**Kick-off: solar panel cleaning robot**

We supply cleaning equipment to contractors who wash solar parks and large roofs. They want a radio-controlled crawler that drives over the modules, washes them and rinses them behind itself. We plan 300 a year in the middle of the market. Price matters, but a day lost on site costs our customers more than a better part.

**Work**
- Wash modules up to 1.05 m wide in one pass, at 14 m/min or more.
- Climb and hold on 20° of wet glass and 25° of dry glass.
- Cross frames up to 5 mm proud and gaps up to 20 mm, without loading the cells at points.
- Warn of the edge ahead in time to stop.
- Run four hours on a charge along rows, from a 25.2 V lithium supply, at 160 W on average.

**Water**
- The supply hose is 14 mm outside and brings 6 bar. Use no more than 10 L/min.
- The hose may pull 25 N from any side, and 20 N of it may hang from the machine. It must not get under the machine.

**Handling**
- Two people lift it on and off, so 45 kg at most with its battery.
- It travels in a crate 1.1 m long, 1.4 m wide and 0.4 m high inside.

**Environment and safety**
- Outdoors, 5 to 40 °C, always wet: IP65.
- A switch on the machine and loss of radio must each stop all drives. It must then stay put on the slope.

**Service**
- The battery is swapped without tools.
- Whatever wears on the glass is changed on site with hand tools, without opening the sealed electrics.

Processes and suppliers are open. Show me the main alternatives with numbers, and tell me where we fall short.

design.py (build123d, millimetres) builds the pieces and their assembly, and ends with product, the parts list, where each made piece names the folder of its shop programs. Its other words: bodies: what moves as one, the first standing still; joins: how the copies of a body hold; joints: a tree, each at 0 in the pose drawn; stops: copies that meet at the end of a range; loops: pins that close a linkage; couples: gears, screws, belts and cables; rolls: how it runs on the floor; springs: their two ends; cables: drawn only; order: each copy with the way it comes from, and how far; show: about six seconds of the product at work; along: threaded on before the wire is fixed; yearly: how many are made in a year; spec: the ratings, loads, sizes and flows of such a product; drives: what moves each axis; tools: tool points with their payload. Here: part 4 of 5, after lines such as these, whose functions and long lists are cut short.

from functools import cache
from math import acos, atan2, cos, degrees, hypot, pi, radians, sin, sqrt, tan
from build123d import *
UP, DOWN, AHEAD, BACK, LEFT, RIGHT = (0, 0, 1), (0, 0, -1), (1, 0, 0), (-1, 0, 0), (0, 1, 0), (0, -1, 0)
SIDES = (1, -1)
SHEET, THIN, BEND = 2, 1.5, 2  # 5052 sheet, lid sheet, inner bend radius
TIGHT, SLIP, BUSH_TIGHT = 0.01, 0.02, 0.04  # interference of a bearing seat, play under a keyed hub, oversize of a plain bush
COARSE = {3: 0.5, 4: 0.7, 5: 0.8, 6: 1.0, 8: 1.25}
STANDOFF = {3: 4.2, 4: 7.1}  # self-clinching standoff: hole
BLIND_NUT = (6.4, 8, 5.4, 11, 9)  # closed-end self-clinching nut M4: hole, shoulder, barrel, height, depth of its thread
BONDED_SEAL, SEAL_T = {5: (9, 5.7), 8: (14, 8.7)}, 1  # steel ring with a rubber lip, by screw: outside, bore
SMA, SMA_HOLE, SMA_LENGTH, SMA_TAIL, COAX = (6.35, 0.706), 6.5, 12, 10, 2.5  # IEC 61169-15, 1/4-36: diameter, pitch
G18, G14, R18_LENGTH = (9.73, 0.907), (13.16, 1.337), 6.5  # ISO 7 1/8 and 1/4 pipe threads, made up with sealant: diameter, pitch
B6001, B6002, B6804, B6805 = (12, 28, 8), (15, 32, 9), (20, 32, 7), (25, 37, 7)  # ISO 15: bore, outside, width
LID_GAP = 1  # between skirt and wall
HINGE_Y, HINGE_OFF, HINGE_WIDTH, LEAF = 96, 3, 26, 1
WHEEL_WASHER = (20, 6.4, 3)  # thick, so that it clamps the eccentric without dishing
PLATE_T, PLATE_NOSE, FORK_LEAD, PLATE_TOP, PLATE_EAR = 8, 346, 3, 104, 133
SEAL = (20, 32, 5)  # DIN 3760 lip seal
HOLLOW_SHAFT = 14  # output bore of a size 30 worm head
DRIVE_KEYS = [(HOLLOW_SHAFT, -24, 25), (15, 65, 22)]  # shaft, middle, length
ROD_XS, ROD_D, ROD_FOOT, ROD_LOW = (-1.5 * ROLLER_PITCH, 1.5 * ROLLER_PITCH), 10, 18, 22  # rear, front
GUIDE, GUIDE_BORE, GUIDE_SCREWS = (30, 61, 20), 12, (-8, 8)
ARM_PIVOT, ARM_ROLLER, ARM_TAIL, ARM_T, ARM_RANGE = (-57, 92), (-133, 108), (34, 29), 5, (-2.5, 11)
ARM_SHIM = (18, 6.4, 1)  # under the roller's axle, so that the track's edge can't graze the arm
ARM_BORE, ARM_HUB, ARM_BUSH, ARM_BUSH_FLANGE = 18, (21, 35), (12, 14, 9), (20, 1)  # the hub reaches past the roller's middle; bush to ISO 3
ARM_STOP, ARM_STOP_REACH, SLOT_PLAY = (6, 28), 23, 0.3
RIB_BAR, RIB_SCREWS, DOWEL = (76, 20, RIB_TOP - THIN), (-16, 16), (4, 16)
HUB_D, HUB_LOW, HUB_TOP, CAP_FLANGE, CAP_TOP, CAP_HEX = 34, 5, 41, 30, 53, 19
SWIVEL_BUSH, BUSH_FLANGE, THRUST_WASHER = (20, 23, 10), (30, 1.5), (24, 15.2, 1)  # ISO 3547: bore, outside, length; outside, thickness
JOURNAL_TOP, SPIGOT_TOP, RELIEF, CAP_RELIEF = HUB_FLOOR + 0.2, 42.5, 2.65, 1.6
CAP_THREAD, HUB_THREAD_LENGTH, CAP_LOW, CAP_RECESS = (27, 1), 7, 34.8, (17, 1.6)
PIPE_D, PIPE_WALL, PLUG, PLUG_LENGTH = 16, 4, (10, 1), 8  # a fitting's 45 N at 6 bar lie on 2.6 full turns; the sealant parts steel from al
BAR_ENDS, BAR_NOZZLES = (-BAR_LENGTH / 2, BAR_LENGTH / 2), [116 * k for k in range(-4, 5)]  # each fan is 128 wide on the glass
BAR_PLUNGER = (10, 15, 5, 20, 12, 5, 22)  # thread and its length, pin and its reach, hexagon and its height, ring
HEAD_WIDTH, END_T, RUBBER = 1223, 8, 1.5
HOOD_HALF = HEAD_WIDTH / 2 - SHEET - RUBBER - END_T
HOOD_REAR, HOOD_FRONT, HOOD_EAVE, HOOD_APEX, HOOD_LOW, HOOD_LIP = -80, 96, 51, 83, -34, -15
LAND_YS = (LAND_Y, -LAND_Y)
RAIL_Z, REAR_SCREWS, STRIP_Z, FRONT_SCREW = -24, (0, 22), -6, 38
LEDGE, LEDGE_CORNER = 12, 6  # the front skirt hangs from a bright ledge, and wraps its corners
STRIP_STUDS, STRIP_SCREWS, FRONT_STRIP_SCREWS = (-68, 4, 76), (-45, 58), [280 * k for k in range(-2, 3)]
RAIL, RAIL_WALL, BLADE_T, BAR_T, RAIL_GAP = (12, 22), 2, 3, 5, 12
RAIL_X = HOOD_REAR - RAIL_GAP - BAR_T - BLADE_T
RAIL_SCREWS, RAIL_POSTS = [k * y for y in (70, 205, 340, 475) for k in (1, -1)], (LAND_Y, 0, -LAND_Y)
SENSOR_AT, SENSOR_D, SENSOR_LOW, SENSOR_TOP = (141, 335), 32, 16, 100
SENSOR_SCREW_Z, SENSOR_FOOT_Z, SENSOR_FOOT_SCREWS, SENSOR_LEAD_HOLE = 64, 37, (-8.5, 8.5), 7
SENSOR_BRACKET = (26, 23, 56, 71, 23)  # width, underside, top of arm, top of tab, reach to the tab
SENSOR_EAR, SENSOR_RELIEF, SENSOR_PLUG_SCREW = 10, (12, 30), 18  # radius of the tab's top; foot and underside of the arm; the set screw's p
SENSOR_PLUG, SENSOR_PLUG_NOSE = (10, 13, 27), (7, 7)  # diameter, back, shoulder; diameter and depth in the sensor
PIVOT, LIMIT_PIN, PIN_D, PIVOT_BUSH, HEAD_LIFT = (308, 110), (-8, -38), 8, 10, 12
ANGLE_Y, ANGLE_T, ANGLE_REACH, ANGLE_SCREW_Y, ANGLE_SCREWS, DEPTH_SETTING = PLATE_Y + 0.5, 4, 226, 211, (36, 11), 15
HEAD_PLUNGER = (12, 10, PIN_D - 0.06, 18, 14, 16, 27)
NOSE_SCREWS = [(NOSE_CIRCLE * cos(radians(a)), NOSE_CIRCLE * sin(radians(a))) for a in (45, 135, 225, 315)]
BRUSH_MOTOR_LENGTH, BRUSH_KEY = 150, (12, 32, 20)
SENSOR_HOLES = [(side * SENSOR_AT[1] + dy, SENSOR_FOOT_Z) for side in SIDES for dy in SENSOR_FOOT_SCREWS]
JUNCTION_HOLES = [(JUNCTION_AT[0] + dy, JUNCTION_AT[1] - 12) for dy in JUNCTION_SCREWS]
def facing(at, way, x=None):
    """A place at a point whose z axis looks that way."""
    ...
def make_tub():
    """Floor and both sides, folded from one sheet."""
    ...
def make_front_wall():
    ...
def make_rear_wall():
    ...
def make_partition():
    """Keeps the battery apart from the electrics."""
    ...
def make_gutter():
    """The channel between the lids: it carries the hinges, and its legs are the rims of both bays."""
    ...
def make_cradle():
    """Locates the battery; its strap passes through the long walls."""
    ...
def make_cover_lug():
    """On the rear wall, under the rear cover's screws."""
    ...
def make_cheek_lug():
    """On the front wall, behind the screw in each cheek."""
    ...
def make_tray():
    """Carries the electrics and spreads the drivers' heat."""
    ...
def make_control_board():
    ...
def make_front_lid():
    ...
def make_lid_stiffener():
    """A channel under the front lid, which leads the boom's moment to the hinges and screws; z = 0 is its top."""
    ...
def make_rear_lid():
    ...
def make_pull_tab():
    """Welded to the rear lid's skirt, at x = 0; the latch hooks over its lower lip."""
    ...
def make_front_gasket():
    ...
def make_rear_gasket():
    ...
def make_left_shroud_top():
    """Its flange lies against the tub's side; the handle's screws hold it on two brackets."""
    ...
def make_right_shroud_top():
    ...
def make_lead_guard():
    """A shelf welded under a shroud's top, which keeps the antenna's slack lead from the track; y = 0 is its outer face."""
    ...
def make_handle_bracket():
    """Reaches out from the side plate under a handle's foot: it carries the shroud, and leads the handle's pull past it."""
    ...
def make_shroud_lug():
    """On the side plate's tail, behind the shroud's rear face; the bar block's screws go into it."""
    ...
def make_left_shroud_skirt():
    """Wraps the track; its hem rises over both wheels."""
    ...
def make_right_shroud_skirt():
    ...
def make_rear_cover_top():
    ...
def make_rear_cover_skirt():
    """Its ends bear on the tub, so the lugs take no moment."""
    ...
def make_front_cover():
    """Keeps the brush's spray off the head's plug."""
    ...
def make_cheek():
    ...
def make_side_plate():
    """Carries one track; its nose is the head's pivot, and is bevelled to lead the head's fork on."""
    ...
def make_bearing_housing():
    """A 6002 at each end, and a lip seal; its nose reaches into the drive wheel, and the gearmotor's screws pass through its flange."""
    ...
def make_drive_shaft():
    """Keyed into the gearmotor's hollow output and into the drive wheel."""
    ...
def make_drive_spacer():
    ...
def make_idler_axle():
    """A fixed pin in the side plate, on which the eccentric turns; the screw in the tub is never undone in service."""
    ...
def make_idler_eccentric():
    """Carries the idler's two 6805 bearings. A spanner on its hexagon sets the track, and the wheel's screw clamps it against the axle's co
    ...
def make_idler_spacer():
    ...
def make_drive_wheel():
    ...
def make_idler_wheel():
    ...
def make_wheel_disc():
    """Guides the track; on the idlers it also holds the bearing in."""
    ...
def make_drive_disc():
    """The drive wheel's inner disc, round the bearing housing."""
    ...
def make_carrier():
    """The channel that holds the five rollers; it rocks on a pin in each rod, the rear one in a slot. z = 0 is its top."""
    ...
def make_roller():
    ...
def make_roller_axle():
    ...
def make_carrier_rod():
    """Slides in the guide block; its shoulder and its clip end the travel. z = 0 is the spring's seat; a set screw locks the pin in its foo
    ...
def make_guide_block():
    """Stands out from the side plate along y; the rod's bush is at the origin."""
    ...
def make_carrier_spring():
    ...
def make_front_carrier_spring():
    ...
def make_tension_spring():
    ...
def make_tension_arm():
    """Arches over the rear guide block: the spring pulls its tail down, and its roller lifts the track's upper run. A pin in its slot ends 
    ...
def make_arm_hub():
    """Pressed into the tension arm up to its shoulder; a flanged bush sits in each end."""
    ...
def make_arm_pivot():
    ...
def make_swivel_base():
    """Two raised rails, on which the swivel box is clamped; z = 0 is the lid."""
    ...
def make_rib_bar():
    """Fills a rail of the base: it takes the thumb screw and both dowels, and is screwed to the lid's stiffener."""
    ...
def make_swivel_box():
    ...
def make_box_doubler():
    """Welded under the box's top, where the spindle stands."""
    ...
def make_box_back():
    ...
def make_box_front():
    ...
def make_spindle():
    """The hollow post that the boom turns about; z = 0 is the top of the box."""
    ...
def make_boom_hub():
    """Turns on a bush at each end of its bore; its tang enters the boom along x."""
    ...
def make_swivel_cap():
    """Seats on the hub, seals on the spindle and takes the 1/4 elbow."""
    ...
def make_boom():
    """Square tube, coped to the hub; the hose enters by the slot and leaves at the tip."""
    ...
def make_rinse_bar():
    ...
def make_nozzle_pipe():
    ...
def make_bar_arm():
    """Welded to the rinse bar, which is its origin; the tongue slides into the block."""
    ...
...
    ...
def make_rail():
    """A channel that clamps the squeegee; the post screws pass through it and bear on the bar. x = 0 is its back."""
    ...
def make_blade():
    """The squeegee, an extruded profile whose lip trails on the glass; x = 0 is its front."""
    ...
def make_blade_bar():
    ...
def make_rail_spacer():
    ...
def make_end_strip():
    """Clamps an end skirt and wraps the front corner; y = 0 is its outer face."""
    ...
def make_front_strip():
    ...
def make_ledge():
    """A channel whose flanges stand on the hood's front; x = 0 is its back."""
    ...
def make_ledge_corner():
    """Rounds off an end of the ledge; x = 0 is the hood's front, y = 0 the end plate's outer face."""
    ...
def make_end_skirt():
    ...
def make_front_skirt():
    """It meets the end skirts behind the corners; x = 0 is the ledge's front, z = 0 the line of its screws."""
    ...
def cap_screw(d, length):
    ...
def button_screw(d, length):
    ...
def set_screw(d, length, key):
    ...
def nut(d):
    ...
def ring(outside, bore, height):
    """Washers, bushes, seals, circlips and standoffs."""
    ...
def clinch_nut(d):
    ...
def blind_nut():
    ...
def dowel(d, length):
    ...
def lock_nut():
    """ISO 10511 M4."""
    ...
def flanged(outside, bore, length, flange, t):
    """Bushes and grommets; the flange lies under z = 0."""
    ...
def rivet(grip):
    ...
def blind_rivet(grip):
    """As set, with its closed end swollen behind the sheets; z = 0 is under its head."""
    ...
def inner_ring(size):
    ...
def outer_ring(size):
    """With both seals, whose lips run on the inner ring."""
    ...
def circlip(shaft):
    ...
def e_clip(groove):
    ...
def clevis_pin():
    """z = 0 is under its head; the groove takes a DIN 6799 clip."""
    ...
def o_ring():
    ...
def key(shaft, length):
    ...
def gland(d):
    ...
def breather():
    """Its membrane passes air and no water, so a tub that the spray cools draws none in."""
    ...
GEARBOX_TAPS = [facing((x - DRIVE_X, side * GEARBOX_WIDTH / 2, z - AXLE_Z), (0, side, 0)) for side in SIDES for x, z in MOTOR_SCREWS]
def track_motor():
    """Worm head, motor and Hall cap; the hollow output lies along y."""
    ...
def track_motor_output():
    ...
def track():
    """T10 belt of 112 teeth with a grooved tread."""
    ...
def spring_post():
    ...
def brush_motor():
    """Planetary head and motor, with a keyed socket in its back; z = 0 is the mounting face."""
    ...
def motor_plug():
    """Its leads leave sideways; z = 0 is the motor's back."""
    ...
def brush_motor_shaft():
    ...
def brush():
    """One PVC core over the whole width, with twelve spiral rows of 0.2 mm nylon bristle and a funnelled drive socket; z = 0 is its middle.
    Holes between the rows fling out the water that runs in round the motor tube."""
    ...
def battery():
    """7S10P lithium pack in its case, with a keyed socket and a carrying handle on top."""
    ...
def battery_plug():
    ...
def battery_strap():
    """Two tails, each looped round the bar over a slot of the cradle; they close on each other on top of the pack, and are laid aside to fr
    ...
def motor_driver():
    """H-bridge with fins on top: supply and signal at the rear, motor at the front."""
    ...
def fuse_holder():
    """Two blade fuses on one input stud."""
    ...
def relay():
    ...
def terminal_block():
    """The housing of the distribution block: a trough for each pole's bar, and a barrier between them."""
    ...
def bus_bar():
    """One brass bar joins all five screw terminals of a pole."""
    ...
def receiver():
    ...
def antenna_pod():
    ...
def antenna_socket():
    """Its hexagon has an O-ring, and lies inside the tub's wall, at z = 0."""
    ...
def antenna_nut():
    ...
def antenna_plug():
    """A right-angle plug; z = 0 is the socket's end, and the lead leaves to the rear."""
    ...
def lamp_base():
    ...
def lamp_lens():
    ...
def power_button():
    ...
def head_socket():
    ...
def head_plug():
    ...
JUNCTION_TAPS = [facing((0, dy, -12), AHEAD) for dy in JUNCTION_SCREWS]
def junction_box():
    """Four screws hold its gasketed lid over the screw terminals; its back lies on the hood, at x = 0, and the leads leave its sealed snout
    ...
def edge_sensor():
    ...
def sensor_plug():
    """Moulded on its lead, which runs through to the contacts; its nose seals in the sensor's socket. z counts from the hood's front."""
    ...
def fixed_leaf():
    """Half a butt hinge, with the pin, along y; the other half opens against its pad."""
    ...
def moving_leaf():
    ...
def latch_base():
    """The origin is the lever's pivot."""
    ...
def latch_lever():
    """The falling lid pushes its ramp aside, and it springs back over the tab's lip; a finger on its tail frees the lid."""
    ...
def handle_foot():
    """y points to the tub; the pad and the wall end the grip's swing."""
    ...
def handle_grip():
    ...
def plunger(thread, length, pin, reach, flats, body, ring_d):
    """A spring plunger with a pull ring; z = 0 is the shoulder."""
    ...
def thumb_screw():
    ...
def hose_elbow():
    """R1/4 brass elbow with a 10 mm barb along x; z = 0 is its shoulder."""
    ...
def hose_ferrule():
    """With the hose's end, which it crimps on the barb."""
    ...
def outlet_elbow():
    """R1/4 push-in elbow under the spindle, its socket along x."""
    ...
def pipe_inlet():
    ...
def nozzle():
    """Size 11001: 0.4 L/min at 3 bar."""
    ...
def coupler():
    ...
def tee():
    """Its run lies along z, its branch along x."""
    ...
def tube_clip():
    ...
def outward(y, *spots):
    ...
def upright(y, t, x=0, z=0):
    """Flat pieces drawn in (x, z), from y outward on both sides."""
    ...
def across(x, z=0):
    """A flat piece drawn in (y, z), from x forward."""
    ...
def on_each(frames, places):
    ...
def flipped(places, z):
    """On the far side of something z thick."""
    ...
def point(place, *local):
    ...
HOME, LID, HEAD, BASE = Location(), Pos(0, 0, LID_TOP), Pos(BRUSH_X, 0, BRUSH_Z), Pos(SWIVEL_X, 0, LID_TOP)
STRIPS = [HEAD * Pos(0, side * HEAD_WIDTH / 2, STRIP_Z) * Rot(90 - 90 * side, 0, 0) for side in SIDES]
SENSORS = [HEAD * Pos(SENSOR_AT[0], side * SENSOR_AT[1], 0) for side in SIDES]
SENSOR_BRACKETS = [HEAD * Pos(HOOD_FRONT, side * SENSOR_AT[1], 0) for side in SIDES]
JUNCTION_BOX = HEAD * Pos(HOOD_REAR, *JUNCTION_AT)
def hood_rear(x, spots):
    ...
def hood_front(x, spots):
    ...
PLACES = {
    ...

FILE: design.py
    "Plug screw": on_each(SENSOR_BRACKETS, [Pos(SENSOR_PLUG_SCREW, 0, SENSOR_FOOT_Z + (SENSOR_PLUG[0] - 0.05) / 2 + 10)]),
    "Edge sensor": SENSORS,
    "Sensor screw": [HEAD * facing((HOOD_FRONT + SENSOR_BRACKET[4], side * SENSOR_AT[1], SENSOR_SCREW_Z), BACK) for side in SIDES],
    "Bracket screw": flipped(hood_front(0, SENSOR_HOLES), SHEET),
    "Lead grommet": [HEAD * facing((HOOD_FRONT - SHEET, side * SENSOR_AT[1], SENSOR_FOOT_Z), AHEAD) for side in SIDES],
    "Junction box": [JUNCTION_BOX],
    "Junction screw": flipped(hood_rear(0, JUNCTION_HOLES), SHEET),
    "Rail": [HEAD * Pos(RAIL_X, 0, RAIL_Z) * Rot(0, 0, 180)],
    "Blade": [HEAD * Pos(RAIL_X + BLADE_T, 0, RAIL_Z)],
    "Blade bar": [HEAD * Pos(HOOD_REAR - RAIL_GAP, 0, RAIL_Z)],
    "Rail spacer": hood_rear(0, [(y, RAIL_Z) for y in RAIL_POSTS]),
    "Rail screw": hood_rear(HOOD_REAR - RAIL_X + RAIL_WALL, [(y, RAIL_Z) for y in RAIL_SCREWS]),
    "Rail post screw": hood_rear(RAIL_GAP + BAR_T, [(y, RAIL_Z) for y in RAIL_POSTS]),
    "End skirt": [HEAD * place for place in upright(HOOD_HALF + END_T, RUBBER, 0, STRIP_Z)],
    "End strip": STRIPS,
    "Strip stud": [HEAD * place for place in outward(HOOD_HALF + 20, *[(x, STRIP_Z) for x in STRIP_STUDS])],
    "Strip nut": [HEAD * place for place in outward(HEAD_WIDTH / 2, *[(x, STRIP_Z) for x in STRIP_STUDS])],
    "End strip screw": [HEAD * place for place in outward(HEAD_WIDTH / 2, *[(x, STRIP_Z) for x in STRIP_SCREWS])],
    "Ledge": [HEAD * Pos(HOOD_FRONT + LEDGE, 0, STRIP_Z) * Rot(0, 0, 180)],
    "Ledge corner": on_each(STRIPS, [Pos(HOOD_FRONT, -SHEET - RUBBER, 0)]),
    "Front skirt": [HEAD * Pos(HOOD_FRONT + LEDGE, 0, STRIP_Z)],
    "Front strip": [HEAD * across(HOOD_FRONT + LEDGE + RUBBER, STRIP_Z)],
    "Hood nut": flipped(hood_front(0, [(y, STRIP_Z) for y in FRONT_STRIP_SCREWS]) + hood_rear(0, [(0, RAIL_Z)]), SHEET),
    "Front strip screw": hood_front(LEDGE + RUBBER + SHEET, [(y, STRIP_Z) for y in FRONT_STRIP_SCREWS]),
    "Land screw": hood_front(LEDGE + RUBBER + SHEET, [(y, STRIP_Z) for y in LAND_YS]),
}

if __name__ == "__main__":
    assembly = Compound(children=[
        *[at * make_tub() for at in PLACES["Tub"]],  # Tub
        *[at * make_front_wall() for at in PLACES["Front wall"]],  # Front wall
        *[at * make_rear_wall() for at in PLACES["Rear wall"]],  # Rear wall
        *[at * make_partition() for at in PLACES["Partition"]],  # Partition
        *[at * make_gutter() for at in PLACES["Gutter"]],  # Gutter
        *[at * make_cradle() for at in PLACES["Cradle"]],  # Cradle
        *[at * make_cover_lug() for at in PLACES["Cover lug"]],  # Cover lug
        *[at * clinch_nut(4) for at in PLACES["Lug nut"]],  # Lug nut
        *[at * make_cheek_lug() for at in PLACES["Cheek lug"]],  # Cheek lug
        *[at * clinch_nut(4) for at in PLACES["Cheek nut"]],  # Cheek nut
        *[at * blind_nut() for at in PLACES["Wall nut"]],  # Wall nut
        *[at * ring(STANDOFF[4], 4, 12) for at in PLACES["Tray post"]],  # Tray post
        *[at * gland(12) for at in PLACES["Gland"]],  # Gland
        *[at * nut(12) for at in PLACES["Gland nut"]],  # Gland nut
        *[at * gland(16) for at in PLACES["Power gland"]],  # Power gland
        *[at * nut(16) for at in PLACES["Power gland nut"]],  # Power gland nut
        *[at * head_socket() for at in PLACES["Head socket"]],  # Head socket
        *[at * nut(20) for at in PLACES["Socket nut"]],  # Socket nut
        *[at * breather() for at in PLACES["Breather"]],  # Breather
        *[at * nut(12) for at in PLACES["Breather nut"]],  # Breather nut
        *[at * head_plug() for at in PLACES["Head plug"]],  # Head plug
        *[at * antenna_socket() for at in PLACES["Antenna socket"]],  # Antenna socket
        *[at * antenna_nut() for at in PLACES["Antenna nut"]],  # Antenna nut
        *[at * antenna_plug() for at in PLACES["Antenna plug"]],  # Antenna plug
        *[at * make_side_plate() for at in PLACES["Side plate"]],  # Side plate
        *[at * ring(PIVOT_BUSH + BUSH_TIGHT, PIN_D, PLATE_T) for at in PLACES["Pivot bush"]],  # Pivot bush
        *[at * track_motor() for at in PLACES["Track motor"]],  # Track motor
        *[at * track_motor_output() for at in PLACES["Track motor output"]],  # Track motor output
        *[at * make_bearing_housing() for at in PLACES["Bearing housing"]],  # Bearing housing
        *[at * ring(*BONDED_SEAL[5], SEAL_T) for at in PLACES["Motor seal"]],  # Motor seal
        *[at * cap_screw(5, 25) for at in PLACES["Motor screw"]],  # Motor screw
        *[at * outer_ring(B6002) for at in PLACES["Drive bearing outer"]],  # Drive bearing outer
        *[at * inner_ring(B6002) for at in PLACES["Drive bearing inner"]],  # Drive bearing inner
        *[at * make_drive_spacer() for at in PLACES["Drive spacer"]],  # Drive spacer
        *[at * ring(SEAL[1], SEAL[0], SEAL[2]) for at in PLACES["Shaft seal"]],  # Shaft seal
        *[at * make_drive_shaft() for at in PLACES["Drive shaft"]],  # Drive shaft
        *[at * circlip(15) for at in PLACES["Shaft circlip"]],  # Shaft circlip
        *[at * key(HOLLOW_SHAFT, DRIVE_KEYS[0][2]) for at in PLACES["Motor key"]],  # Motor key
        *[at * key(15, DRIVE_KEYS[1][2]) for at in PLACES["Wheel key"]],  # Wheel key
        *[at * make_drive_wheel() for at in PLACES["Drive wheel"]],  # Drive wheel
        *[at * make_idler_wheel() for at in PLACES["Idler wheel"]],  # Idler wheel

        *[at * make_drive_disc() for at in PLACES["Drive disc"]],  # Drive disc
        *[at * make_wheel_disc() for at in PLACES["Wheel disc"]],  # Wheel disc
        *[at * button_screw(4, 10) for at in PLACES["Disc screw"]],  # Disc screw
        *[at * ring(*WHEEL_WASHER) for at in PLACES["Wheel washer"]],  # Wheel washer
        *[at * button_screw(6, 12) for at in PLACES["Wheel screw"]],  # Wheel screw
        *[at * make_idler_axle() for at in PLACES["Idler axle"]],  # Idler axle
        *[at * make_idler_eccentric() for at in PLACES["Idler eccentric"]],  # Idler eccentric
        *[at * circlip(B6805[0]) for at in PLACES["Idler circlip"]],  # Idler circlip
        *[at * ring(*BONDED_SEAL[8], SEAL_T) for at in PLACES["Axle washer"]],  # Axle washer
        *[at * button_screw(8, 16) for at in PLACES["Axle screw"]],  # Axle screw
        *[at * outer_ring(B6805) for at in PLACES["Idler bearing outer"]],  # Idler bearing outer
        *[at * inner_ring(B6805) for at in PLACES["Idler bearing inner"]],  # Idler bearing inner
        *[at * make_idler_spacer() for at in PLACES["Idler spacer"]],  # Idler spacer
        *[at * track() for at in PLACES["Track"]],  # Track
        *[at * make_carrier() for at in PLACES["Carrier"]],  # Carrier
        *[at * make_roller() for at in PLACES["Roller"]],  # Roller
        *[at * make_roller_axle() for at in PLACES["Roller axle"]],  # Roller axle
        *[at * cap_screw(6, 12) for at in PLACES["Outer roller screw"]],  # Outer roller screw
        *[at * cap_screw(6, 12) for at in PLACES["Inner roller screw"]],  # Inner roller screw
        *[at * make_carrier_rod() for at in PLACES["Carrier rod"]],  # Carrier rod
        *[at * clevis_pin() for at in PLACES["Carrier pin"]],  # Carrier pin
        *[at * e_clip(6) for at in PLACES["Pin clip"]],  # Pin clip
        *[at * set_screw(6, 8, 3) for at in PLACES["Rod screw"]],  # Rod screw
        *[at * make_carrier_spring() for at in PLACES["Carrier spring"]],  # Carrier spring
        *[at * make_front_carrier_spring() for at in PLACES["Front carrier spring"]],  # Front carrier spring
        *[at * make_guide_block() for at in PLACES["Guide block"]],  # Guide block
        *[at * ring(GUIDE_BORE + BUSH_TIGHT, ROD_D, GUIDE[2]) for at in PLACES["Guide bush"]],  # Guide bush
        *[at * e_clip(8) for at in PLACES["Rod clip"]],  # Rod clip
        *[at * ring(*BONDED_SEAL[5], SEAL_T) for at in PLACES["Guide seal"]],  # Guide seal
        *[at * button_screw(5, 20) for at in PLACES["Guide screw"]],  # Guide screw
        *[at * make_tension_arm() for at in PLACES["Tension arm"]],  # Tension arm
        *[at * make_arm_hub() for at in PLACES["Arm hub"]],  # Arm hub
        *[at * flanged(ARM_BUSH[1] + BUSH_TIGHT, ARM_BUSH[0], ARM_BUSH[2], *ARM_BUSH_FLANGE) for at in PLACES["Arm bush"]],  # Arm bush
        *[at * dowel(*ARM_STOP) for at in PLACES["Arm stop"]],  # Arm stop
        *[at * make_arm_pivot() for at in PLACES["Arm pivot"]],  # Arm pivot
        *[at * ring(18, 6.4, 1.6) for at in PLACES["Pivot washer"]],  # Pivot washer
        *[at * ring(11.8, 6.1, 1.6) for at in PLACES["Pivot lock washer"]],  # Pivot lock washer
        *[at * cap_screw(6, 60) for at in PLACES["Pivot screw"]],  # Pivot screw
        *[at * button_screw(6, 16) for at in PLACES["Arm axle screw"]],  # Arm axle screw
        *[at * ring(*ARM_SHIM) for at in PLACES["Arm shim"]],  # Arm shim
        *[at * ring(18, 6.4, 1.6) for at in PLACES["Arm roller washer"]],  # Arm roller washer
        *[at * button_screw(6, 12) for at in PLACES["Arm roller screw"]],  # Arm roller screw
        *[at * spring_post() for at in PLACES["Plate post"]],  # Plate post
        *[at * spring_post() for at in PLACES["Arm post"]],  # Arm post
        *[at * make_tension_spring() for at in PLACES["Tension spring"]],  # Tension spring
        *[at * make_tray() for at in PLACES["Tray"]],  # Tray
        *[at * button_screw(4, 10) for at in PLACES["Tray screw"]],  # Tray screw
        *[at * motor_driver() for at in PLACES["Motor driver"]],  # Motor driver
        *[at * fuse_holder() for at in PLACES["Fuse holder"]],  # Fuse holder
        *[at * relay() for at in PLACES["Main relay"]],  # Main relay
        *[at * terminal_block() for at in PLACES["Terminal block"]],  # Terminal block
        *[at * bus_bar() for at in PLACES["Bus bar"]],  # Bus bar
        *[at * button_screw(3, 6) for at in PLACES["Unit screw"]],  # Unit screw
        *[at * receiver() for at in PLACES["Receiver"]],  # Receiver
        *[at * ring(STANDOFF[3], 3, 10) for at in PLACES["Board post"]],  # Board post
        *[at * make_control_board() for at in PLACES["Control board"]],  # Control board
        *[at * button_screw(3, 6) for at in PLACES["Board screw"]],  # Board screw
        *[at * battery() for at in PLACES["Battery"]],  # Battery
        *[at * battery_strap() for at in PLACES["Battery strap"]],  # Battery strap
        *[at * battery_plug() for at in PLACES["Battery plug"]],  # Battery plug
        *[at * make_left_shroud_top() for at in PLACES["Left shroud top"]],  # Left shroud top
        *[at * make_right_shroud_top() for at in PLACES["Right shroud top"]],  # Right shroud top
        *[at * make_lead_guard() for at in PLACES["Lead guard"]],  # Lead guard
        *[at * make_left_shroud_skirt() for at in PLACES["Left shroud skirt"]],  # Left shroud skirt
        *[at * make_right_shroud_skirt() for at in PLACES["Right shroud skirt"]],  # Right shroud skirt
        *[at * make_handle_bracket() for at in PLACES["Handle bracket"]],  # Handle bracket
        *[at * make_shroud_lug() for at in PLACES["Shroud lug"]],  # Shroud lug
        *[at * button_screw(5, 12) for at in PLACES["Shroud screw"]],  # Shroud screw
        *[at * antenna_pod() for at in PLACES["Antenna pod"]],  # Antenna pod
        *[at * handle_foot() for at in PLACES["Handle foot"]],  # Handle foot
        *[at * handle_grip() for at in PLACES["Handle grip"]],  # Handle grip
        *[at * clinch_nut(5) for at in PLACES["Handle nut"]],  # Handle nut
        *[at * button_screw(5, 12) for at in PLACES["Handle screw"]],  # Handle screw
        *[at * tube_clip() for at in PLACES["Tube clip"]],  # Tube clip
        *[at * make_rear_cover_top() for at in PLACES["Rear cover top"]],  # Rear cover top
        *[at * make_rear_cover_skirt() for at in PLACES["Rear cover skirt"]],  # Rear cover skirt
        *[at * button_screw(4, 8) for at in PLACES["Rear cover screw"]],  # Rear cover screw
        *[at * power_button() for at in PLACES["Power button"]],  # Power button
        *[at * nut(19) for at in PLACES["Button nut"]],  # Button nut
        *[at * make_front_cover() for at in PLACES["Front cover"]],  # Front cover
        *[at * make_cheek() for at in PLACES["Cheek"]],  # Cheek
        *[at * button_screw(4, 10) for at in PLACES["Cheek screw"]],  # Cheek screw
        *[at * button_screw(4, 8) for at in PLACES["Front cover screw"]],  # Front cover screw
        *[at * make_front_lid() for at in PLACES["Front lid"]],  # Front lid
        *[at * make_lid_stiffener() for at in PLACES["Lid stiffener"]],  # Lid stiffener
        *[at * make_rear_lid() for at in PLACES["Rear lid"]],  # Rear lid
        *[at * make_front_gasket() for at in PLACES["Front gasket"]],  # Front gasket
        *[at * make_rear_gasket() for at in PLACES["Rear gasket"]],  # Rear gasket
        *[at * make_pull_tab() for at in PLACES["Pull tab"]],  # Pull tab
        *[at * ring(12, 4.3, LID_GAP) for at in PLACES["Lid washer"]],  # Lid washer
        *[at * button_screw(4, 8) for at in PLACES["Lid screw"]],  # Lid screw
        *[at * fixed_leaf() for at in PLACES["Fixed leaf"]],  # Fixed leaf
        *[at * moving_leaf() for at in PLACES["Moving leaf"]],  # Moving leaf
        *[at * blind_rivet(LEAF + SHEET) for at in PLACES["Deck rivet"]],  # Deck rivet
        *[at * rivet(LEAF + THIN) for at in PLACES["Lid rivet"]],  # Lid rivet
        *[at * latch_base() for at in PLACES["Latch base"]],  # Latch base
        *[at * latch_lever() for at in PLACES["Latch lever"]],  # Latch lever
        *[at * rivet(LEAF + SHEET) for at in PLACES["Latch rivet"]],  # Latch rivet
        *[at * lamp_base() for at in PLACES["Lamp base"]],  # Lamp base
        *[at * lamp_lens() for at in PLACES["Lamp lens"]],  # Lamp lens
        *[at * nut(20) for at in PLACES["Lamp nut"]],  # Lamp nut
        *[at * make_swivel_base() for at in PLACES["Swivel base"]],  # Swivel base
        *[at * clinch_nut(4) for at in PLACES["Base nut"]],  # Base nut
        *[at * button_screw(4, 8) for at in PLACES["Base screw"]],  # Base screw
        *[at * rivet(2 * THIN + SHEET) for at in PLACES["Base rivet"]],  # Base rivet
        *[at * make_rib_bar() for at in PLACES["Rib bar"]],  # Rib bar
        *[at * button_screw(5, 12) for at in PLACES["Rib screw"]],  # Rib screw
        *[at * dowel(*DOWEL) for at in PLACES["Locator"]],  # Locator
        *[at * make_swivel_box() for at in PLACES["Swivel box"]],  # Swivel box
        *[at * make_box_doubler() for at in PLACES["Box doubler"]],  # Box doubler
        *[at * make_box_back() for at in PLACES["Box back"]],  # Box back
        *[at * make_box_front() for at in PLACES["Box front"]],  # Box front
        *[at * thumb_screw() for at in PLACES["Thumb screw"]],  # Thumb screw
        *[at * make_spindle() for at in PLACES["Spindle"]],  # Spindle
        *[at * nut(20) for at in PLACES["Spindle nut"]],  # Spindle nut
        *[at * outlet_elbow() for at in PLACES["Outlet elbow"]],  # Outlet elbow
        *[at * flanged(SWIVEL_BUSH[1] + BUSH_TIGHT, SWIVEL_BUSH[0], SWIVEL_BUSH[2], *BUSH_FLANGE) for at in PLACES["Swivel bush"]],  # Swivel bush
        *[at * ring(SWIVEL_BUSH[1] + BUSH_TIGHT, SWIVEL_BUSH[0], SWIVEL_BUSH[2]) for at in PLACES["Upper swivel bush"]],  # Upper swivel bush
        *[at * ring(*THRUST_WASHER) for at in PLACES["Thrust washer"]],  # Thrust washer
        *[at * circlip(15) for at in PLACES["Spindle circlip"]],  # Spindle circlip
        *[at * o_ring() for at in PLACES["Swivel seal"]],  # Swivel seal
        *[at * make_boom_hub() for at in PLACES["Boom hub"]],  # Boom hub
        *[at * make_swivel_cap() for at in PLACES["Swivel cap"]],  # Swivel cap
        *[at * hose_elbow() for at in PLACES["Hose elbow"]],  # Hose elbow
        *[at * hose_ferrule() for at in PLACES["Hose ferrule"]],  # Hose ferrule
        *[at * make_boom() for at in PLACES["Boom"]],  # Boom
        *[at * button_screw(5, 12) for at in PLACES["Boom screw"]],  # Boom screw
        *[at * tee() for at in PLACES["Tee"]],  # Tee
        *[at * coupler() for at in PLACES["Coupler"]],  # Coupler
        *[at * make_bar_block() for at in PLACES["Bar block"]],  # Bar block
        *[at * clinch_nut(4) for at in PLACES["Block nut"]],  # Block nut
        *[at * button_screw(4, 16) for at in PLACES["Block screw"]],  # Block screw
        *[at * plunger(*BAR_PLUNGER) for at in PLACES["Bar plunger"]],  # Bar plunger
        *[at * make_rinse_bar() for at in PLACES["Rinse bar"]],  # Rinse bar
        *[at * make_bar_arm() for at in PLACES["Bar arm"]],  # Bar arm
        *[at * nozzle() for at in PLACES["Nozzle"]],  # Nozzle
        *[at * pipe_inlet() for at in PLACES["Pipe inlet"]],  # Pipe inlet
        *[at * set_screw(PLUG[0], PLUG_LENGTH, 5) for at in PLACES["Pipe plug"]],  # Pipe plug
        *[at * make_hood() for at in PLACES["Hood"]],  # Hood
        *[at * make_front_conduit() for at in PLACES["Front conduit"]],  # Front conduit
        *[at * make_rear_conduit() for at in PLACES["Rear conduit"]],  # Rear conduit
        *[at * make_left_end_plate() for at in PLACES["Left end plate"]],  # Left end plate
        *[at * make_groove_cover() for at in PLACES["Groove cover"]],  # Groove cover
        *[at * button_screw(4, 8) for at in PLACES["Groove cover screw"]],  # Groove cover screw
        *[at * make_right_end_plate() for at in PLACES["Right end plate"]],  # Right end plate
        *[at * button_screw(4, 8) for at in PLACES["Hood screw"]],  # Hood screw
        *[at * make_nozzle_pipe() for at in PLACES["Nozzle pipe"]],  # Nozzle pipe
        *[at * set_screw(4, 6, 2) for at in PLACES["Pipe set screw"]],  # Pipe set screw
        *[at * make_left_head_angle() for at in PLACES["Left head angle"]],  # Left head angle
        *[at * make_right_head_angle() for at in PLACES["Right head angle"]],  # Right head angle
        *[at * make_nut_plate() for at in PLACES["Nut plate"]],  # Nut plate
        *[at * ring(10, 5.3, 1) for at in PLACES["Angle washer"]],  # Angle washer
        *[at * button_screw(5, 12) for at in PLACES["Angle screw"]],  # Angle screw
        *[at * nut(12) for at in PLACES["Plunger nut"]],  # Plunger nut
        *[at * plunger(*HEAD_PLUNGER) for at in PLACES["Head plunger"]],  # Head plunger
        *[at * brush() for at in PLACES["Brush"]],  # Brush
        *[at * make_drive_hub() for at in PLACES["Drive hub"]],  # Drive hub
        *[at * set_screw(4, 8, 2) for at in PLACES["Drive hub screw"]],  # Drive hub screw
        *[at * make_end_hub() for at in PLACES["End hub"]],  # End hub
        *[at * button_screw(4, 12) for at in PLACES["Hub screw"]],  # Hub screw
        *[at * outer_ring(B6001) for at in PLACES["Brush bearing outer"]],  # Brush bearing outer
        *[at * inner_ring(B6001) for at in PLACES["Brush bearing inner"]],  # Brush bearing inner
        *[at * outer_ring(B6804) for at in PLACES["Nose bearing outer"]],  # Nose bearing outer
        *[at * inner_ring(B6804) for at in PLACES["Nose bearing inner"]],  # Nose bearing inner
        *[at * make_motor_tube() for at in PLACES["Motor tube"]],  # Motor tube
        *[at * button_screw(4, 12) for at in PLACES["Tube screw"]],  # Tube screw
        *[at * brush_motor() for at in PLACES["Brush motor"]],  # Brush motor
        *[at * brush_motor_shaft() for at in PLACES["Brush motor shaft"]],  # Brush motor shaft
        *[at * motor_plug() for at in PLACES["Motor plug"]],  # Motor plug
        *[at * key(12, BRUSH_KEY[2]) for at in PLACES["Brush key"]],  # Brush key
        *[at * cap_screw(4, 25) for at in PLACES["Nose screw"]],  # Nose screw
        *[at * make_sensor_bracket() for at in PLACES["Sensor bracket"]],  # Sensor bracket
        *[at * sensor_plug() for at in PLACES["Sensor plug"]],  # Sensor plug
        *[at * set_screw(4, 10, 2) for at in PLACES["Plug screw"]],  # Plug screw
        *[at * edge_sensor() for at in PLACES["Edge sensor"]],  # Edge sensor
        *[at * button_screw(4, 12) for at in PLACES["Sensor screw"]],  # Sensor screw
        *[at * button_screw(4, 10) for at in PLACES["Bracket screw"]],  # Bracket screw
        *[at * flanged(SENSOR_LEAD_HOLE + 0.3, 3.2, 8, 9, 1) for at in PLACES["Lead grommet"]],  # Lead grommet
        *[at * junction_box() for at in PLACES["Junction box"]],  # Junction box
        *[at * button_screw(4, 10) for at in PLACES["Junction screw"]],  # Junction screw
        *[at * make_rail() for at in PLACES["Rail"]],  # Rail
        *[at * make_blade() for at in PLACES["Blade"]],  # Blade
        *[at * make_blade_bar() for at in PLACES["Blade bar"]],  # Blade bar
        *[at * make_rail_spacer() for at in PLACES["Rail spacer"]],  # Rail spacer
        *[at * button_screw(4, 10) for at in PLACES["Rail screw"]],  # Rail screw
        *[at * button_screw(4, 25) for at in PLACES["Rail post screw"]],  # Rail post screw
        *[at * make_end_skirt() for at in PLACES["End skirt"]],  # End skirt
        *[at * make_end_strip() for at in PLACES["End strip"]],  # End strip
        *[at * set_screw(4, 20, 2) for at in PLACES["Strip stud"]],  # Strip stud
        *[at * lock_nut() for at in PLACES["Strip nut"]],  # Strip nut
        *[at * button_screw(4, 10) for at in PLACES["End strip screw"]],  # End strip screw
        *[at * make_ledge() for at in PLACES["Ledge"]],  # Ledge
        *[at * make_ledge_corner() for at in PLACES["Ledge corner"]],  # Ledge corner
        *[at * make_front_skirt() for at in PLACES["Front skirt"]],  # Front skirt
        *[at * make_front_strip() for at in PLACES["Front strip"]],  # Front strip
        *[at * clinch_nut(4) for at in PLACES["Hood nut"]],  # Hood nut
        *[at * button_screw(4, 20) for at in PLACES["Front strip screw"]],  # Front strip screw
        *[at * button_screw(4, 25) for at in PLACES["Land screw"]],  # Land screw
    ])

# ================================================================ product
SHEET_ALLOY, BAR_ALLOY, PROFILE_ALLOY = "aluminium 5052-H32", "aluminium 6061-T6", "aluminium 6063-T6"
STAINLESS, TURNING_STEEL = "stainless steel 304", "stainless steel 303"
BLACK, LIME, ANODISED, ALUMINIUM, STEEL = "#26292c paint", "#cdec4a paint", "black anodised", "aluminium", "stainless steel"
PLASTIC, WHITE = "#26292c plastic", "white plastic"
SEALED = {size: f"stainless ball bearing S{size}-2RS, with two contact seals" for size in (6001, 6002, 6804, 6805)}
DISTRIBUTOR, SLAM_LATCH = "two-pole distribution block 40 A, five terminals on each bar", "sprung slam latch 35 mm with a finger tail"


def made(folder, material, finish, **more):
    return {"folder": folder, "material": material, "finish": finish, **more}


def bought(name, finish=None, material=None, **more):
    return {key: value for key, value in {"bought": name, "finish": finish, "material": material, **more}.items() if value}


def male(d, pitch, start, end):
    return {"male": True, "d": d, "pitch": pitch, "from": [0, 0, start], "to": [0, 0, end]}


def female(d, depth, places, pitch=None):
    return [{"male": False, "d": d, "pitch": pitch or COARSE[d], "from": point(at, 0, 0, 0), "to": point(at, 0, 0, -depth)} for at in places]


PIECES = {
    "Tub": made("tub", SHEET_ALLOY, BLACK),
    "Front wall": made("front_wall", SHEET_ALLOY, BLACK),
    "Rear wall": made("rear_wall", SHEET_ALLOY, BLACK),
    "Partition": made("partition", SHEET_ALLOY, BLACK),
    "Gutter": made("gutter", SHEET_ALLOY, BLACK),
    "Cradle": made("cradle", SHEET_ALLOY, BLACK),
    "Cover lug": made("cover_lug", SHEET_ALLOY, BLACK),
    "Lug nut": bought("CLINCH M4", STEEL, STAINLESS),
    "Cheek lug": made("cheek_lug", SHEET_ALLOY, BLACK),
    "Cheek nut": bought("CLINCH M4", STEEL, STAINLESS),
    "Wall nut": bought("closed-end self-clinching nut M4", STEEL, STAINLESS, threads=[{**male(4, COARSE[4], -0.9, BLIND_NUT[4]), "male": False}]),
    "Tray post": bought("STANDOFF M4x12", STEEL, STAINLESS),
    "Gland": bought("GLAND M12"),
    "Gland nut": bought("ISO4035 M12x1.5", STEEL, STAINLESS),
    "Power gland": bought("GLAND M16"),
    "Power gland nut": bought("ISO4035 M16x1.5", STEEL, STAINLESS),
    "Head socket": bought("IP68 panel socket M20, 7 poles, 15 A, keyed", PLASTIC, "PA6", grams=15, threads=[male(20, 1.5, 0, -18)]),
    "Socket nut": bought("ISO4035 M20x1.5", STEEL, STAINLESS),
    "Breather": bought("membrane breather M12 x 1.5, IP68", PLASTIC, "PA6", threads=[male(12, 1.5, 0, -8)]),
    "Breather nut": bought("ISO4035 M12x1.5", STEEL, STAINLESS),
    "Head plug": bought("IP68 bayonet cable plug, 7 poles, 15 A, keyed", PLASTIC, "PA6", grams=25),
    "Antenna socket": bought("SMA bulkhead socket with an O-ring, IP68", STEEL, "brass C360", threads=[male(*SMA, 0, -SMA_LENGTH)]),
    "Antenna nut": bought("panel nut 1/4-36", STEEL, "brass C360", threads=[{**male(*SMA, 0, 2), "male": False}]),
    "Antenna plug": bought("SMA right-angle plug, IP68", STEEL, "brass C360", threads=[{**male(*SMA, -4, 0), "male": False}]),
    "Side plate": made("side_plate", BAR_ALLOY, ALUMINIUM),
    "Pivot bush": bought("plain bush 8 x 10 x 8", "bronze", "phosphor bronze"),
    "Track motor": bought("worm gear motor 24 V 100 W 60:1, self-locking, Hall sensors, 14 mm hollow output", "grey paint", "aluminium A380", grams=2000, threads=female(5, 12, GEARBOX_TAPS)),
    "Track motor output": bought("worm gear motor 24 V 100 W 60:1, self-locking, Hall sensors, 14 mm hollow output", STEEL, "steel C45", grams=160),
    "Bearing housing": made("bearing_housing", BAR_ALLOY, ALUMINIUM),
    "Motor seal": bought("bonded sealing washer M5", STEEL, STAINLESS),
    "Motor screw": bought("ISO4762 M5x25", STEEL, STAINLESS),
    "Drive bearing outer": bought(SEALED[6002], STEEL, "stainless steel 420"),
    "Drive bearing inner": bought(SEALED[6002], STEEL, "stainless steel 420"),
    "Drive spacer": made("drive_spacer", BAR_ALLOY, ALUMINIUM),
    "Shaft seal": bought("radial shaft seal DIN 3760 20 x 32 x 5", "black rubber", "rubber NBR"),
    "Drive shaft": made("drive_shaft", TURNING_STEEL, STEEL),
    "Shaft circlip": bought("circlip DIN 471 15 x 1", STEEL, "stainless spring steel 301", flexible=True),
    "Motor key": bought("parallel key DIN 6885 A 5 x 5 x 25", STEEL, STAINLESS),
    "Wheel key": bought("parallel key DIN 6885 A 5 x 5 x 22", STEEL, STAINLESS),
    "Drive wheel": made("drive_wheel", BAR_ALLOY, ALUMINIUM),
    "Idler wheel": made("idler_wheel", BAR_ALLOY, ALUMINIUM),
    "Drive disc": made("drive_disc", SHEET_ALLOY, "#8c9094 paint"),
    "Wheel disc": made("wheel_disc", SHEET_ALLOY, "#8c9094 paint"),
    "Disc screw": bought("ISO7380 M4x10", "blackened steel", STAINLESS),
    "Wheel washer": bought("shaft end washer 6.4 x 20 x 3", STEEL, STAINLESS),
    "Wheel screw": bought("ISO7380 M6x12", STEEL, STAINLESS),
    "Idler axle": made("idler_axle", TURNING_STEEL, STEEL),
    "Idler eccentric": made("idler_eccentric", BAR_ALLOY, ALUMINIUM),
    "Idler circlip": bought("circlip DIN 471 25 x 1.2", STEEL, "stainless spring steel 301", flexible=True),
    "Axle washer": bought("bonded sealing washer M8", STEEL, STAINLESS),
    "Axle screw": bought("ISO7380 M8x16", STEEL, STAINLESS),
    "Idler bearing outer": bought(SEALED[6805], STEEL, "stainless steel 420"),
    "Idler bearing inner": bought(SEALED[6805], STEEL, "stainless steel 420"),
    "Idler spacer": made("idler_spacer", BAR_ALLOY, ALUMINIUM),
    "Track": bought("toothed belt T10 1120 x 50, steel cords, with a soft grooved tread for wet glass", "black rubber", "rubber NR", grams=720),
    "Carrier": made("carrier", SHEET_ALLOY, BLACK),
    "Roller": made("roller", "acetal (POM)", "white plastic"),
    "Roller axle": made("roller_axle", TURNING_STEEL, STEEL),
    "Outer roller screw": bought("ISO4762 M6x12", STEEL, STAINLESS),
    "Inner roller screw": bought("ISO4762 M6x12", STEEL, STAINLESS),
    "Carrier rod": made("carrier_rod", TURNING_STEEL, STEEL),
    "Carrier pin": bought("clevis pin 8 x 59 with a groove", STEEL, STAINLESS),
    "Pin clip": bought("DIN6799 6", STEEL, "stainless spring steel 301"),
    "Rod screw": bought("ISO4026 M6x8", STEEL, STAINLESS),
    "Carrier spring": made("carrier_spring", STAINLESS, STEEL),
    "Front carrier spring": made("front_carrier_spring", STAINLESS, STEEL),
    "Guide block": made("guide_block", BAR_ALLOY, ALUMINIUM),
    "Guide bush": bought("plain bush 10 x 12 x 20", "#d8c890 plastic", "acetal (POM)"),
    "Rod clip": bought("DIN6799 8", STEEL, "stainless spring steel 301"),
    "Guide seal": bought("bonded sealing washer M5", STEEL, STAINLESS),
    "Guide screw": bought("ISO7380 M5x20", STEEL, STAINLESS),
    "Tension arm": made("tension_arm", STAINLESS, STEEL),
    "Arm hub": made("arm_hub", TURNING_STEEL, STEEL),
    "Arm bush": bought("flanged plain bush 12 x 14 x 10", "#d8c890 plastic", "acetal (POM)"),
    "Arm stop": bought("ISO2338 6x28", STEEL, STAINLESS),
    "Arm pivot": made("arm_pivot", TURNING_STEEL, STEEL),
    "Pivot washer": bought("ISO 7093 washer M6", STEEL, STAINLESS),
    "Pivot lock washer": bought("spring lock washer DIN 127 M6", STEEL, "stainless spring steel 301"),
    "Pivot screw": bought("ISO4762 M6x60", STEEL, STAINLESS),
    "Arm axle screw": bought("ISO7380 M6x16", STEEL, STAINLESS),
    "Arm shim": bought("shim washer 6.4 x 18 x 1", STEEL, STAINLESS),
    "Arm roller washer": bought("ISO 7093 washer M6", STEEL, STAINLESS),
    "Arm roller screw": bought("ISO7380 M6x12", STEEL, STAINLESS),
    "Plate post": bought("grooved spring anchor post M5, 8 x 13", STEEL, STAINLESS, threads=[male(5, 0.8, 0, -ARM_T)]),
    "Arm post": bought("grooved spring anchor post M5, 8 x 13", STEEL, STAINLESS, threads=[male(5, 0.8, 0, -ARM_T)]),
    "Tension spring": made("tension_spring", STAINLESS, STEEL),
    "Tray": made("tray", SHEET_ALLOY, ALUMINIUM),
    "Tray screw": bought("ISO7380 M4x10", STEEL, STAINLESS),
    "Motor driver": bought("DC motor driver 24 V 20 A, H-bridge with current limit", "#30507c paint", BAR_ALLOY, grams=140),
    "Fuse holder": bought("two-way fuse holder with a 30 A and a 2 A blade fuse, 32 V", PLASTIC, "PA6", grams=45),
    "Main relay": bought("relay 24 V coil, 40 A contact", PLASTIC, "PA6", grams=40),
    "Terminal block": bought(DISTRIBUTOR, PLASTIC, "PA6"),
    "Bus bar": bought(DISTRIBUTOR, "brass", "brass C360"),
    "Unit screw": bought("ISO7380 M3x6", STEEL, STAINLESS),
    "Receiver": bought("radio receiver 5 V 0.3 W, 2.4 GHz, two antennas", PLASTIC, "ABS", grams=15),
    "Board post": bought("STANDOFF M3x10"),
    "Control board": made("control_board", "FR4", "green plastic"),
    "Board screw": bought("ISO7380 M3x6", STEEL, STAINLESS),
    "Battery": bought("lithium battery pack 25.2 V 32 Ah with protection board, thermistor and handle", "#2a4f9b plastic", "ABS", grams=4500),
    "Battery strap": bought("hook-and-loop strap 25 mm, in two tails", "black fabric", "fabric", flexible=True),
    "Battery plug": bought("XT90 plug 45 A, keyed", "yellow plastic", "PA6", grams=12),
    "Left shroud top": made("left_shroud_top", SHEET_ALLOY, BLACK),
    "Right shroud top": made("right_shroud_top", SHEET_ALLOY, BLACK),
    "Lead guard": made("lead_guard", SHEET_ALLOY, BLACK),
    "Left shroud skirt": made("left_shroud_skirt", SHEET_ALLOY, BLACK),
    "Right shroud skirt": made("right_shroud_skirt", SHEET_ALLOY, BLACK),
    "Handle bracket": made("handle_bracket", PROFILE_ALLOY, ALUMINIUM),
    "Shroud lug": made("shroud_lug", PROFILE_ALLOY, ALUMINIUM),
    "Shroud screw": bought("ISO7380 M5x12", STEEL, STAINLESS),
    "Antenna pod": bought("adhesive patch antenna 2.4 GHz, IP67", PLASTIC, "ASA", grams=60),
    "Handle foot": bought("folding case handle 125 mm, 300 N", "#3a4044 paint", "zinc", grams=25),
    "Handle grip": bought("folding case handle 125 mm, 300 N", "#454c52 plastic", "PA6-GF30"),
    "Handle nut": bought("CLINCH M5", STEEL, STAINLESS),
    "Handle screw": bought("ISO7380 M5x12", "blackened steel", STAINLESS),
    "Tube clip": bought("adhesive tube clip 3/8 inch", PLASTIC, "PA6"),
    "Rear cover top": made("rear_cover_top", SHEET_ALLOY, BLACK),
    "Rear cover skirt": made("rear_cover_skirt", SHEET_ALLOY, BLACK),
    "Rear cover screw": bought("ISO7380 M4x8", "blackened steel", STAINLESS),
    "Power button": bought("latching push button switch 19 mm, 24 V 3 A, IP67", STEEL, STAINLESS, grams=20, threads=[male(19, 1, 0, -14)]),
    "Button nut": bought("panel nut M19 x 1", STEEL, "brass C360", threads=[{**male(19, 1, 0, 3), "male": False}]),
    "Front cover": made("front_cover", SHEET_ALLOY, BLACK),
    "Cheek": made("cheek", SHEET_ALLOY, BLACK),
    "Cheek screw": bought("ISO7380 M4x10", STEEL, STAINLESS),
    "Front cover screw": bought("ISO7380 M4x8", "blackened steel", STAINLESS),
    "Front lid": made("front_lid", SHEET_ALLOY, LIME),
    "Lid stiffener": made("lid_stiffener", SHEET_ALLOY, LIME),
    "Rear lid": made("rear_lid", SHEET_ALLOY, LIME),
    "Front gasket": made("front_gasket", "foam", "black foam"),
    "Rear gasket": made("rear_gasket", "foam", "black foam"),
    "Pull tab": made("pull_tab", SHEET_ALLOY, LIME),
    "Lid washer": bought("self-adhesive nylon washer 4.3 x 12 x 1", PLASTIC, "PA6"),
    "Lid screw": bought("ISO7380 M4x8", STEEL, STAINLESS),
    "Fixed leaf": bought("butt hinge 26 mm", "blackened steel", STAINLESS),
    "Moving leaf": bought("butt hinge 26 mm", "blackened steel", STAINLESS),
    "Deck rivet": bought("closed-end blind rivet ISO 15973 3.2 x 8, with a stainless mandrel", ALUMINIUM, SHEET_ALLOY, set=True),
    "Lid rivet": bought("RIVET 2.5x2.5", "blackened steel", STAINLESS),
    "Latch base": bought(SLAM_LATCH, STEEL, STAINLESS),
    "Latch lever": bought(SLAM_LATCH, STEEL, STAINLESS),
    "Latch rivet": bought("RIVET 2.5x3", STEEL, STAINLESS),
    "Lamp base": bought("LED dome lamp 50 mm, 24 V 1 W, IP65", "chrome", "PC", grams=25, threads=[male(20, 1.5, 0, -14)]),
    "Lamp lens": bought("LED dome lamp 50 mm, 24 V 1 W, IP65", "#d4d9f2 plastic", "PC", grams=15),
    "Lamp nut": bought("ISO4035 M20x1.5", STEEL, STAINLESS),
    "Swivel base": made("swivel_base", SHEET_ALLOY, BLACK),
    "Base nut": bought("CLINCH M4", STEEL, STAINLESS),
    "Base screw": bought("ISO7380 M4x8", "blackened steel", STAINLESS),
    "Base rivet": bought("RIVET 2.5x5", "blackened steel", STAINLESS),
    "Rib bar": made("rib_bar", BAR_ALLOY, ANODISED),
    "Rib screw": bought("ISO7380 M5x12", STEEL, STAINLESS),
    "Locator": bought("ISO2338 4x16", "blackened steel", STAINLESS),
    "Swivel box": made("swivel_box", SHEET_ALLOY, BLACK),
    "Box doubler": made("box_doubler", SHEET_ALLOY, BLACK),
    "Box back": made("box_back", SHEET_ALLOY, BLACK),
    "Box front": made("box_front", SHEET_ALLOY, BLACK),
    "Thumb screw": bought("knurled thumb screw M5 x 12, with a nylon locking patch", STEEL, STAINLESS, threads=[male(5, 0.8, 0, -12)]),
    "Spindle": made("spindle", TURNING_STEEL, STEEL),
    "Spindle nut": bought("ISO4035 M20x1.5", STEEL, STAINLESS),
    "Outlet elbow": bought("push-in elbow R1/4 x 3/8 inch, 10 bar", WHITE, "acetal (POM)", threads=[male(*G14, 0, -8)]),

    "Swivel bush": bought("flanged bronze-backed PTFE bush 20 x 23 x 11.5", "bronze", "phosphor bronze"),
    "Upper swivel bush": bought("bronze-backed PTFE bush 20 x 23 x 10", "bronze", "phosphor bronze"),
    "Thrust washer": bought("thrust washer 15 x 24 x 1", "#45484c plastic", "PA6-GF30"),
    "Spindle circlip": bought("circlip DIN 471 15 x 1", STEEL, "stainless spring steel 301", flexible=True),
    "Swivel seal": bought("ORING 9x2", "black rubber", "rubber EPDM"),
    "Boom hub": made("boom_hub", BAR_ALLOY, ALUMINIUM, threads=[{**male(*CAP_THREAD, HUB_TOP, HUB_TOP - HUB_THREAD_LENGTH), "male": False}]),
    "Swivel cap": made("swivel_cap", "brass C360", "brass", threads=[male(*CAP_THREAD, HUB_TOP - CAP_RELIEF, CAP_LOW)]),
    "Hose elbow": bought("hose elbow R1/4 x 10 mm barb, 10 bar", "brass", "brass CW617N", threads=[male(*G14, 0, -8)]),
    "Hose ferrule": bought("hose crimp ferrule 14 mm", STEEL, STAINLESS, grams=8),
    "Boom": made("boom", PROFILE_ALLOY, ALUMINIUM),
    "Boom screw": bought("ISO7380 M5x12", STEEL, STAINLESS),
    "Tee": bought("push-in tee 3/8 inch, 10 bar", WHITE, "acetal (POM)"),
    "Coupler": bought("push-in coupler 3/8 inch, 10 bar", WHITE, "acetal (POM)"),
    "Bar block": made("bar_block", BAR_ALLOY, ANODISED),
    "Block nut": bought("CLINCH M4", STEEL, STAINLESS),
    "Block screw": bought("ISO7380 M4x16", "blackened steel", STAINLESS),
    "Bar plunger": bought("ring-pull index plunger M10 x 1, pin 5", STEEL, STAINLESS, threads=[male(10, 1, 0, -BAR_PLUNGER[1])]),
    "Rinse bar": made("rinse_bar", PROFILE_ALLOY, ALUMINIUM),
    "Bar arm": made("bar_arm", SHEET_ALLOY, ALUMINIUM),
    "Nozzle": bought("flat fan nozzle R1/8, 110 degrees, 0.4 L/min", STEEL, STAINLESS, threads=[male(*G18, 0, -R18_LENGTH)]),
    "Pipe inlet": bought("push-in connector R1/8 x 3/8 inch, 10 bar", STEEL, STAINLESS, threads=[male(*G18, 0, -R18_LENGTH)]),
    "Pipe plug": bought("sealing plug DIN 906 M10 x 1", STEEL, STAINLESS, threads=[male(*PLUG, 0, -PLUG_LENGTH)]),
    "Hood": made("hood", SHEET_ALLOY, BLACK),
    "Front conduit": made("front_conduit", PROFILE_ALLOY, BLACK),
    "Rear conduit": made("rear_conduit", PROFILE_ALLOY, BLACK),
    "Left end plate": made("left_end_plate", BAR_ALLOY, ANODISED, threads=female(4, END_T, strip_taps(1))),
    "Groove cover": made("groove_cover", SHEET_ALLOY, ALUMINIUM),
    "Groove cover screw": bought("ISO7380 M4x8", STEEL, STAINLESS),
    "Right end plate": made("right_end_plate", BAR_ALLOY, ANODISED, threads=female(4, END_T, strip_taps(-1))),
    "Hood screw": bought("ISO7380 M4x8", "blackened steel", STAINLESS),
    "Nozzle pipe": made("nozzle_pipe", PROFILE_ALLOY, ALUMINIUM),
    "Pipe set screw": bought("ISO4026 M4x6", STEEL, STAINLESS),
    "Left head angle": made("left_head_angle", STAINLESS, STEEL, threads=female(12, ANGLE_T, plunger_taps(1), 1.5)),
    "Right head angle": made("right_head_angle", STAINLESS, STEEL, threads=female(12, ANGLE_T, plunger_taps(-1), 1.5)),
    "Nut plate": made("nut_plate", STAINLESS, STEEL),
    "Angle washer": bought("ISO7089 M5", STEEL, STAINLESS),
    "Angle screw": bought("ISO7380 M5x12", "blackened steel", STAINLESS),
    "Plunger nut": bought("ISO4035 M12x1.5", STEEL, STAINLESS),
    "Head plunger": bought("ring-pull index plunger M12 x 1.5, pin 8, with a rest position", STEEL, STAINLESS, threads=[male(12, 1.5, 0, -HEAD_PLUNGER[1])]),
    "Brush": bought("roller brush 140 x 1190, nylon bristles on a drained PVC core with a 30 mm hexagon socket", WHITE, "PA6", grams=2800),
    "Drive hub": made("drive_hub", BAR_ALLOY, ALUMINIUM),
    "Drive hub screw": bought("ISO4026 M4x8", STEEL, STAINLESS),
    "End hub": made("end_hub", BAR_ALLOY, ALUMINIUM),
    "Hub screw": bought("ISO7380 M4x12", STEEL, STAINLESS),
    "Brush bearing outer": bought(SEALED[6001], STEEL, "stainless steel 420"),
    "Brush bearing inner": bought(SEALED[6001], STEEL, "stainless steel 420"),
    "Nose bearing outer": bought(SEALED[6804], STEEL, "stainless steel 420"),
    "Nose bearing inner": bought(SEALED[6804], STEEL, "stainless steel 420"),
    "Motor tube": made("motor_tube", BAR_ALLOY, ALUMINIUM),
    "Tube screw": bought("ISO7380 M4x12", STEEL, STAINLESS),
    "Brush motor": bought("planetary gear motor 24 V 150 W 10:1, IP67", "grey paint", "steel DC01", grams=1450, threads=female(4, 10, [Pos(x, y) for x, y in NOSE_SCREWS])),
    "Brush motor shaft": bought("planetary gear motor 24 V 150 W 10:1, IP67", STEEL, STAINLESS, grams=50),
    "Motor plug": bought("IP67 right-angle plug, 2 poles, 15 A, keyed", PLASTIC, "PA6", grams=6),
    "Brush key": bought("parallel key DIN 6885 A 4 x 4 x 20", STEEL, STAINLESS),
    "Nose screw": bought("ISO4762 M4x25", STEEL, STAINLESS),
    "Sensor bracket": made("sensor_bracket", BAR_ALLOY, ANODISED),
    "Sensor plug": bought("IP67 push-in plug, 3 poles, 3 A, keyed", PLASTIC, "PA6", grams=3),
    "Plug screw": bought("ISO4026 M4x10", "blackened steel", STAINLESS),
    "Edge sensor": bought("ultrasonic sensor 24 V 0.5 W, 30 to 300 mm, IP67", PLASTIC, "PBT-GF30", grams=90, threads=female(4, 10, [facing((-SENSOR_D / 2, 0, SENSOR_SCREW_Z), BACK)])),
    "Sensor screw": bought("ISO7380 M4x12", "blackened steel", STAINLESS),
    "Bracket screw": bought("ISO7380 M4x10", STEEL, STAINLESS),
    "Lead grommet": bought("sleeve grommet, 3 mm lead in a 7 mm hole", "black rubber", "rubber EPDM"),
    "Junction box": bought("junction box 64 x 44 x 28 with a gasketed lid, screw terminals and glands, 15 A, IP67", PLASTIC, "PA6", grams=70, threads=female(4, 10, JUNCTION_TAPS)),
    "Junction screw": bought("ISO7380 M4x10", STEEL, STAINLESS),
    "Rail": made("rail", PROFILE_ALLOY, ALUMINIUM),
    "Blade": made("blade", "rubber EPDM", "black rubber"),
    "Blade bar": made("blade_bar", PROFILE_ALLOY, ANODISED),
    "Rail spacer": made("rail_spacer", BAR_ALLOY, ALUMINIUM),
    "Rail screw": bought("ISO7380 M4x10", STEEL, STAINLESS),
    "Rail post screw": bought("ISO7380 M4x25", STEEL, STAINLESS),
    "End skirt": made("end_skirt", "rubber EPDM", "black rubber"),
    "End strip": made("end_strip", STAINLESS, STEEL),
    "Strip stud": bought("ISO4026 M4x20", STEEL, STAINLESS),
    "Strip nut": bought("ISO10511 M4", STEEL, STAINLESS),
    "End strip screw": bought("ISO7380 M4x10", "blackened steel", STAINLESS),
    "Ledge": made("ledge", PROFILE_ALLOY, ALUMINIUM),
    "Ledge corner": made("ledge_corner", BAR_ALLOY, ALUMINIUM),
    "Front skirt": made("front_skirt", "rubber EPDM", "black rubber"),
    "Front strip": made("front_strip", STAINLESS, STEEL),
    "Hood nut": bought("CLINCH M4", STEEL, STAINLESS),
    "Front strip screw": bought("ISO7380 M4x20", STEEL, STAINLESS),
    "Land screw": bought("ISO7380 M4x25", STEEL, STAINLESS),
}


def every(*pieces):
    return [f"{piece}-{k + 1}" for piece in pieces for k in range(len(PLACES[piece]))]


def share(k, parts, *pieces):
    """The k-th of equal shares of these pieces' copies."""
    return [copy for piece in pieces for n in [len(PLACES[piece]) // parts] for copy in every(piece)[k * n:(k + 1) * n]]


def half(k, *pieces):
    return share(k, 2, *pieces)


def place_of(copy):
    piece, _, number = copy.rpartition("-")
    return PLACES[piece][int(number) - 1]


def joined(how, copies, others):
    """Each copy with its own partner, or with the one that its share of the copies has."""
    return [[copy, others[k * len(others) // len(copies)], how] for k, copy in enumerate(copies)]


NAMES = ("left", "right")
SHROUD_TOPS, SHROUD_SKIRTS = every("Left shroud top", "Right shroud top"), every("Left shroud skirt", "Right shroud skirt")
ROD_PARTS = ("Carrier rod", "Carrier pin", "Pin clip", "Rod screw", "Rod clip")

BODIES = {"frame": ["Tub-1"]}
for k, name in enumerate(NAMES):
    axles, discs = half(k, "Roller axle"), half(k, "Drive disc", "Wheel disc")
    BODIES |= {
        f"{name} drive wheel": half(k, "Track motor output", "Drive shaft", "Drive bearing inner", "Drive spacer", "Shaft circlip", "Motor key", "Wheel key", "Drive wheel")
        + discs[:2] + share(2 * k, 4, "Disc screw", "Wheel washer", "Wheel screw"),
        f"{name} idler wheel": half(k, "Idler wheel", "Idler bearing outer") + discs[2:] + share(2 * k + 1, 4, "Disc screw"),
        f"{name} rear rod": share(2 * k, 4, *ROD_PARTS),
        f"{name} front rod": share(2 * k + 1, 4, *ROD_PARTS),
        f"{name} carrier": half(k, "Carrier", "Outer roller screw", "Inner roller screw") + axles[:-1],
        f"{name} arm": half(k, "Tension arm", "Arm hub", "Arm bush", "Arm post", "Arm axle screw", "Arm shim", "Arm roller washer", "Arm roller screw") + axles[-1:],
        f"{name} grip": half(k, "Handle grip"),
        **{f"{name} roller {n + 1}": [roller] for n, roller in enumerate(half(k, "Roller"))}}
BODIES |= {
    "rear lid": every("Rear lid", "Rear gasket", "Pull tab") + half(0, "Moving leaf", "Lid rivet"),
    "latch lever": every("Latch lever"),
    "boom": every("Boom hub", "Swivel bush", "Upper swivel bush", "Swivel cap", "Hose elbow", "Hose ferrule", "Boom", "Boom screw"),
    "head angles": every("Left head angle", "Right head angle", "Plunger nut", "Head plunger"),
    "head": every("Hood", "Front conduit", "Rear conduit", "Left end plate", "Right end plate", "Groove cover", "Groove cover screw", "Hood screw", "Nozzle pipe",
                  "Pipe set screw", "Lead grommet", "Nut plate", "Angle washer", "Angle screw", "Land screw", "Brush bearing outer", "Nose bearing outer", "Motor tube",
                  "Tube screw", "Brush motor", "Motor plug", "Nose screw", "Sensor bracket", "Sensor plug", "Plug screw", "Edge sensor", "Sensor screw", "Bracket screw",
                  "Junction box", "Junction screw", "Rail", "Blade", "Blade bar", "Rail spacer", "Rail screw", "Rail post screw", "End skirt", "End strip", "Strip stud", "Strip nut",
                  "End strip screw", "Ledge", "Ledge corner", "Front skirt", "Front strip", "Hood nut", "Front strip screw")
    + every("Nozzle")[len(BAR_NOZZLES):] + half(1, "Pipe inlet", "Pipe plug"),
    "brush": every("Brush", "Drive hub", "Drive hub screw", "End hub", "Hub screw", "Brush bearing inner", "Nose bearing inner", "Brush motor shaft", "Brush key")}

JOINS = [
    # TIG seams; the cradle, the lugs and the lid's stiffener are spot-welded. The pull tab has three 15 mm stitches in the groove above its web and three below
    *joined("weld", every("Front wall", "Rear wall", "Partition", "Gutter", "Cradle"), ["Tub-1"]),
    *joined("weld", every("Cover lug"), ["Rear wall-1"]),
    *joined("weld", every("Cheek lug"), ["Front wall-1"]),
    *joined("weld", SHROUD_SKIRTS, SHROUD_TOPS),
    *joined("weld", every("Lead guard"), SHROUD_TOPS),
    *joined("weld", every("Front conduit", "Rear conduit"), ["Hood-1"]),
    *joined("weld", every("Cheek"), ["Front cover-1"]),
    *joined("weld", every("Box doubler", "Box back", "Box front"), ["Swivel box-1"]),
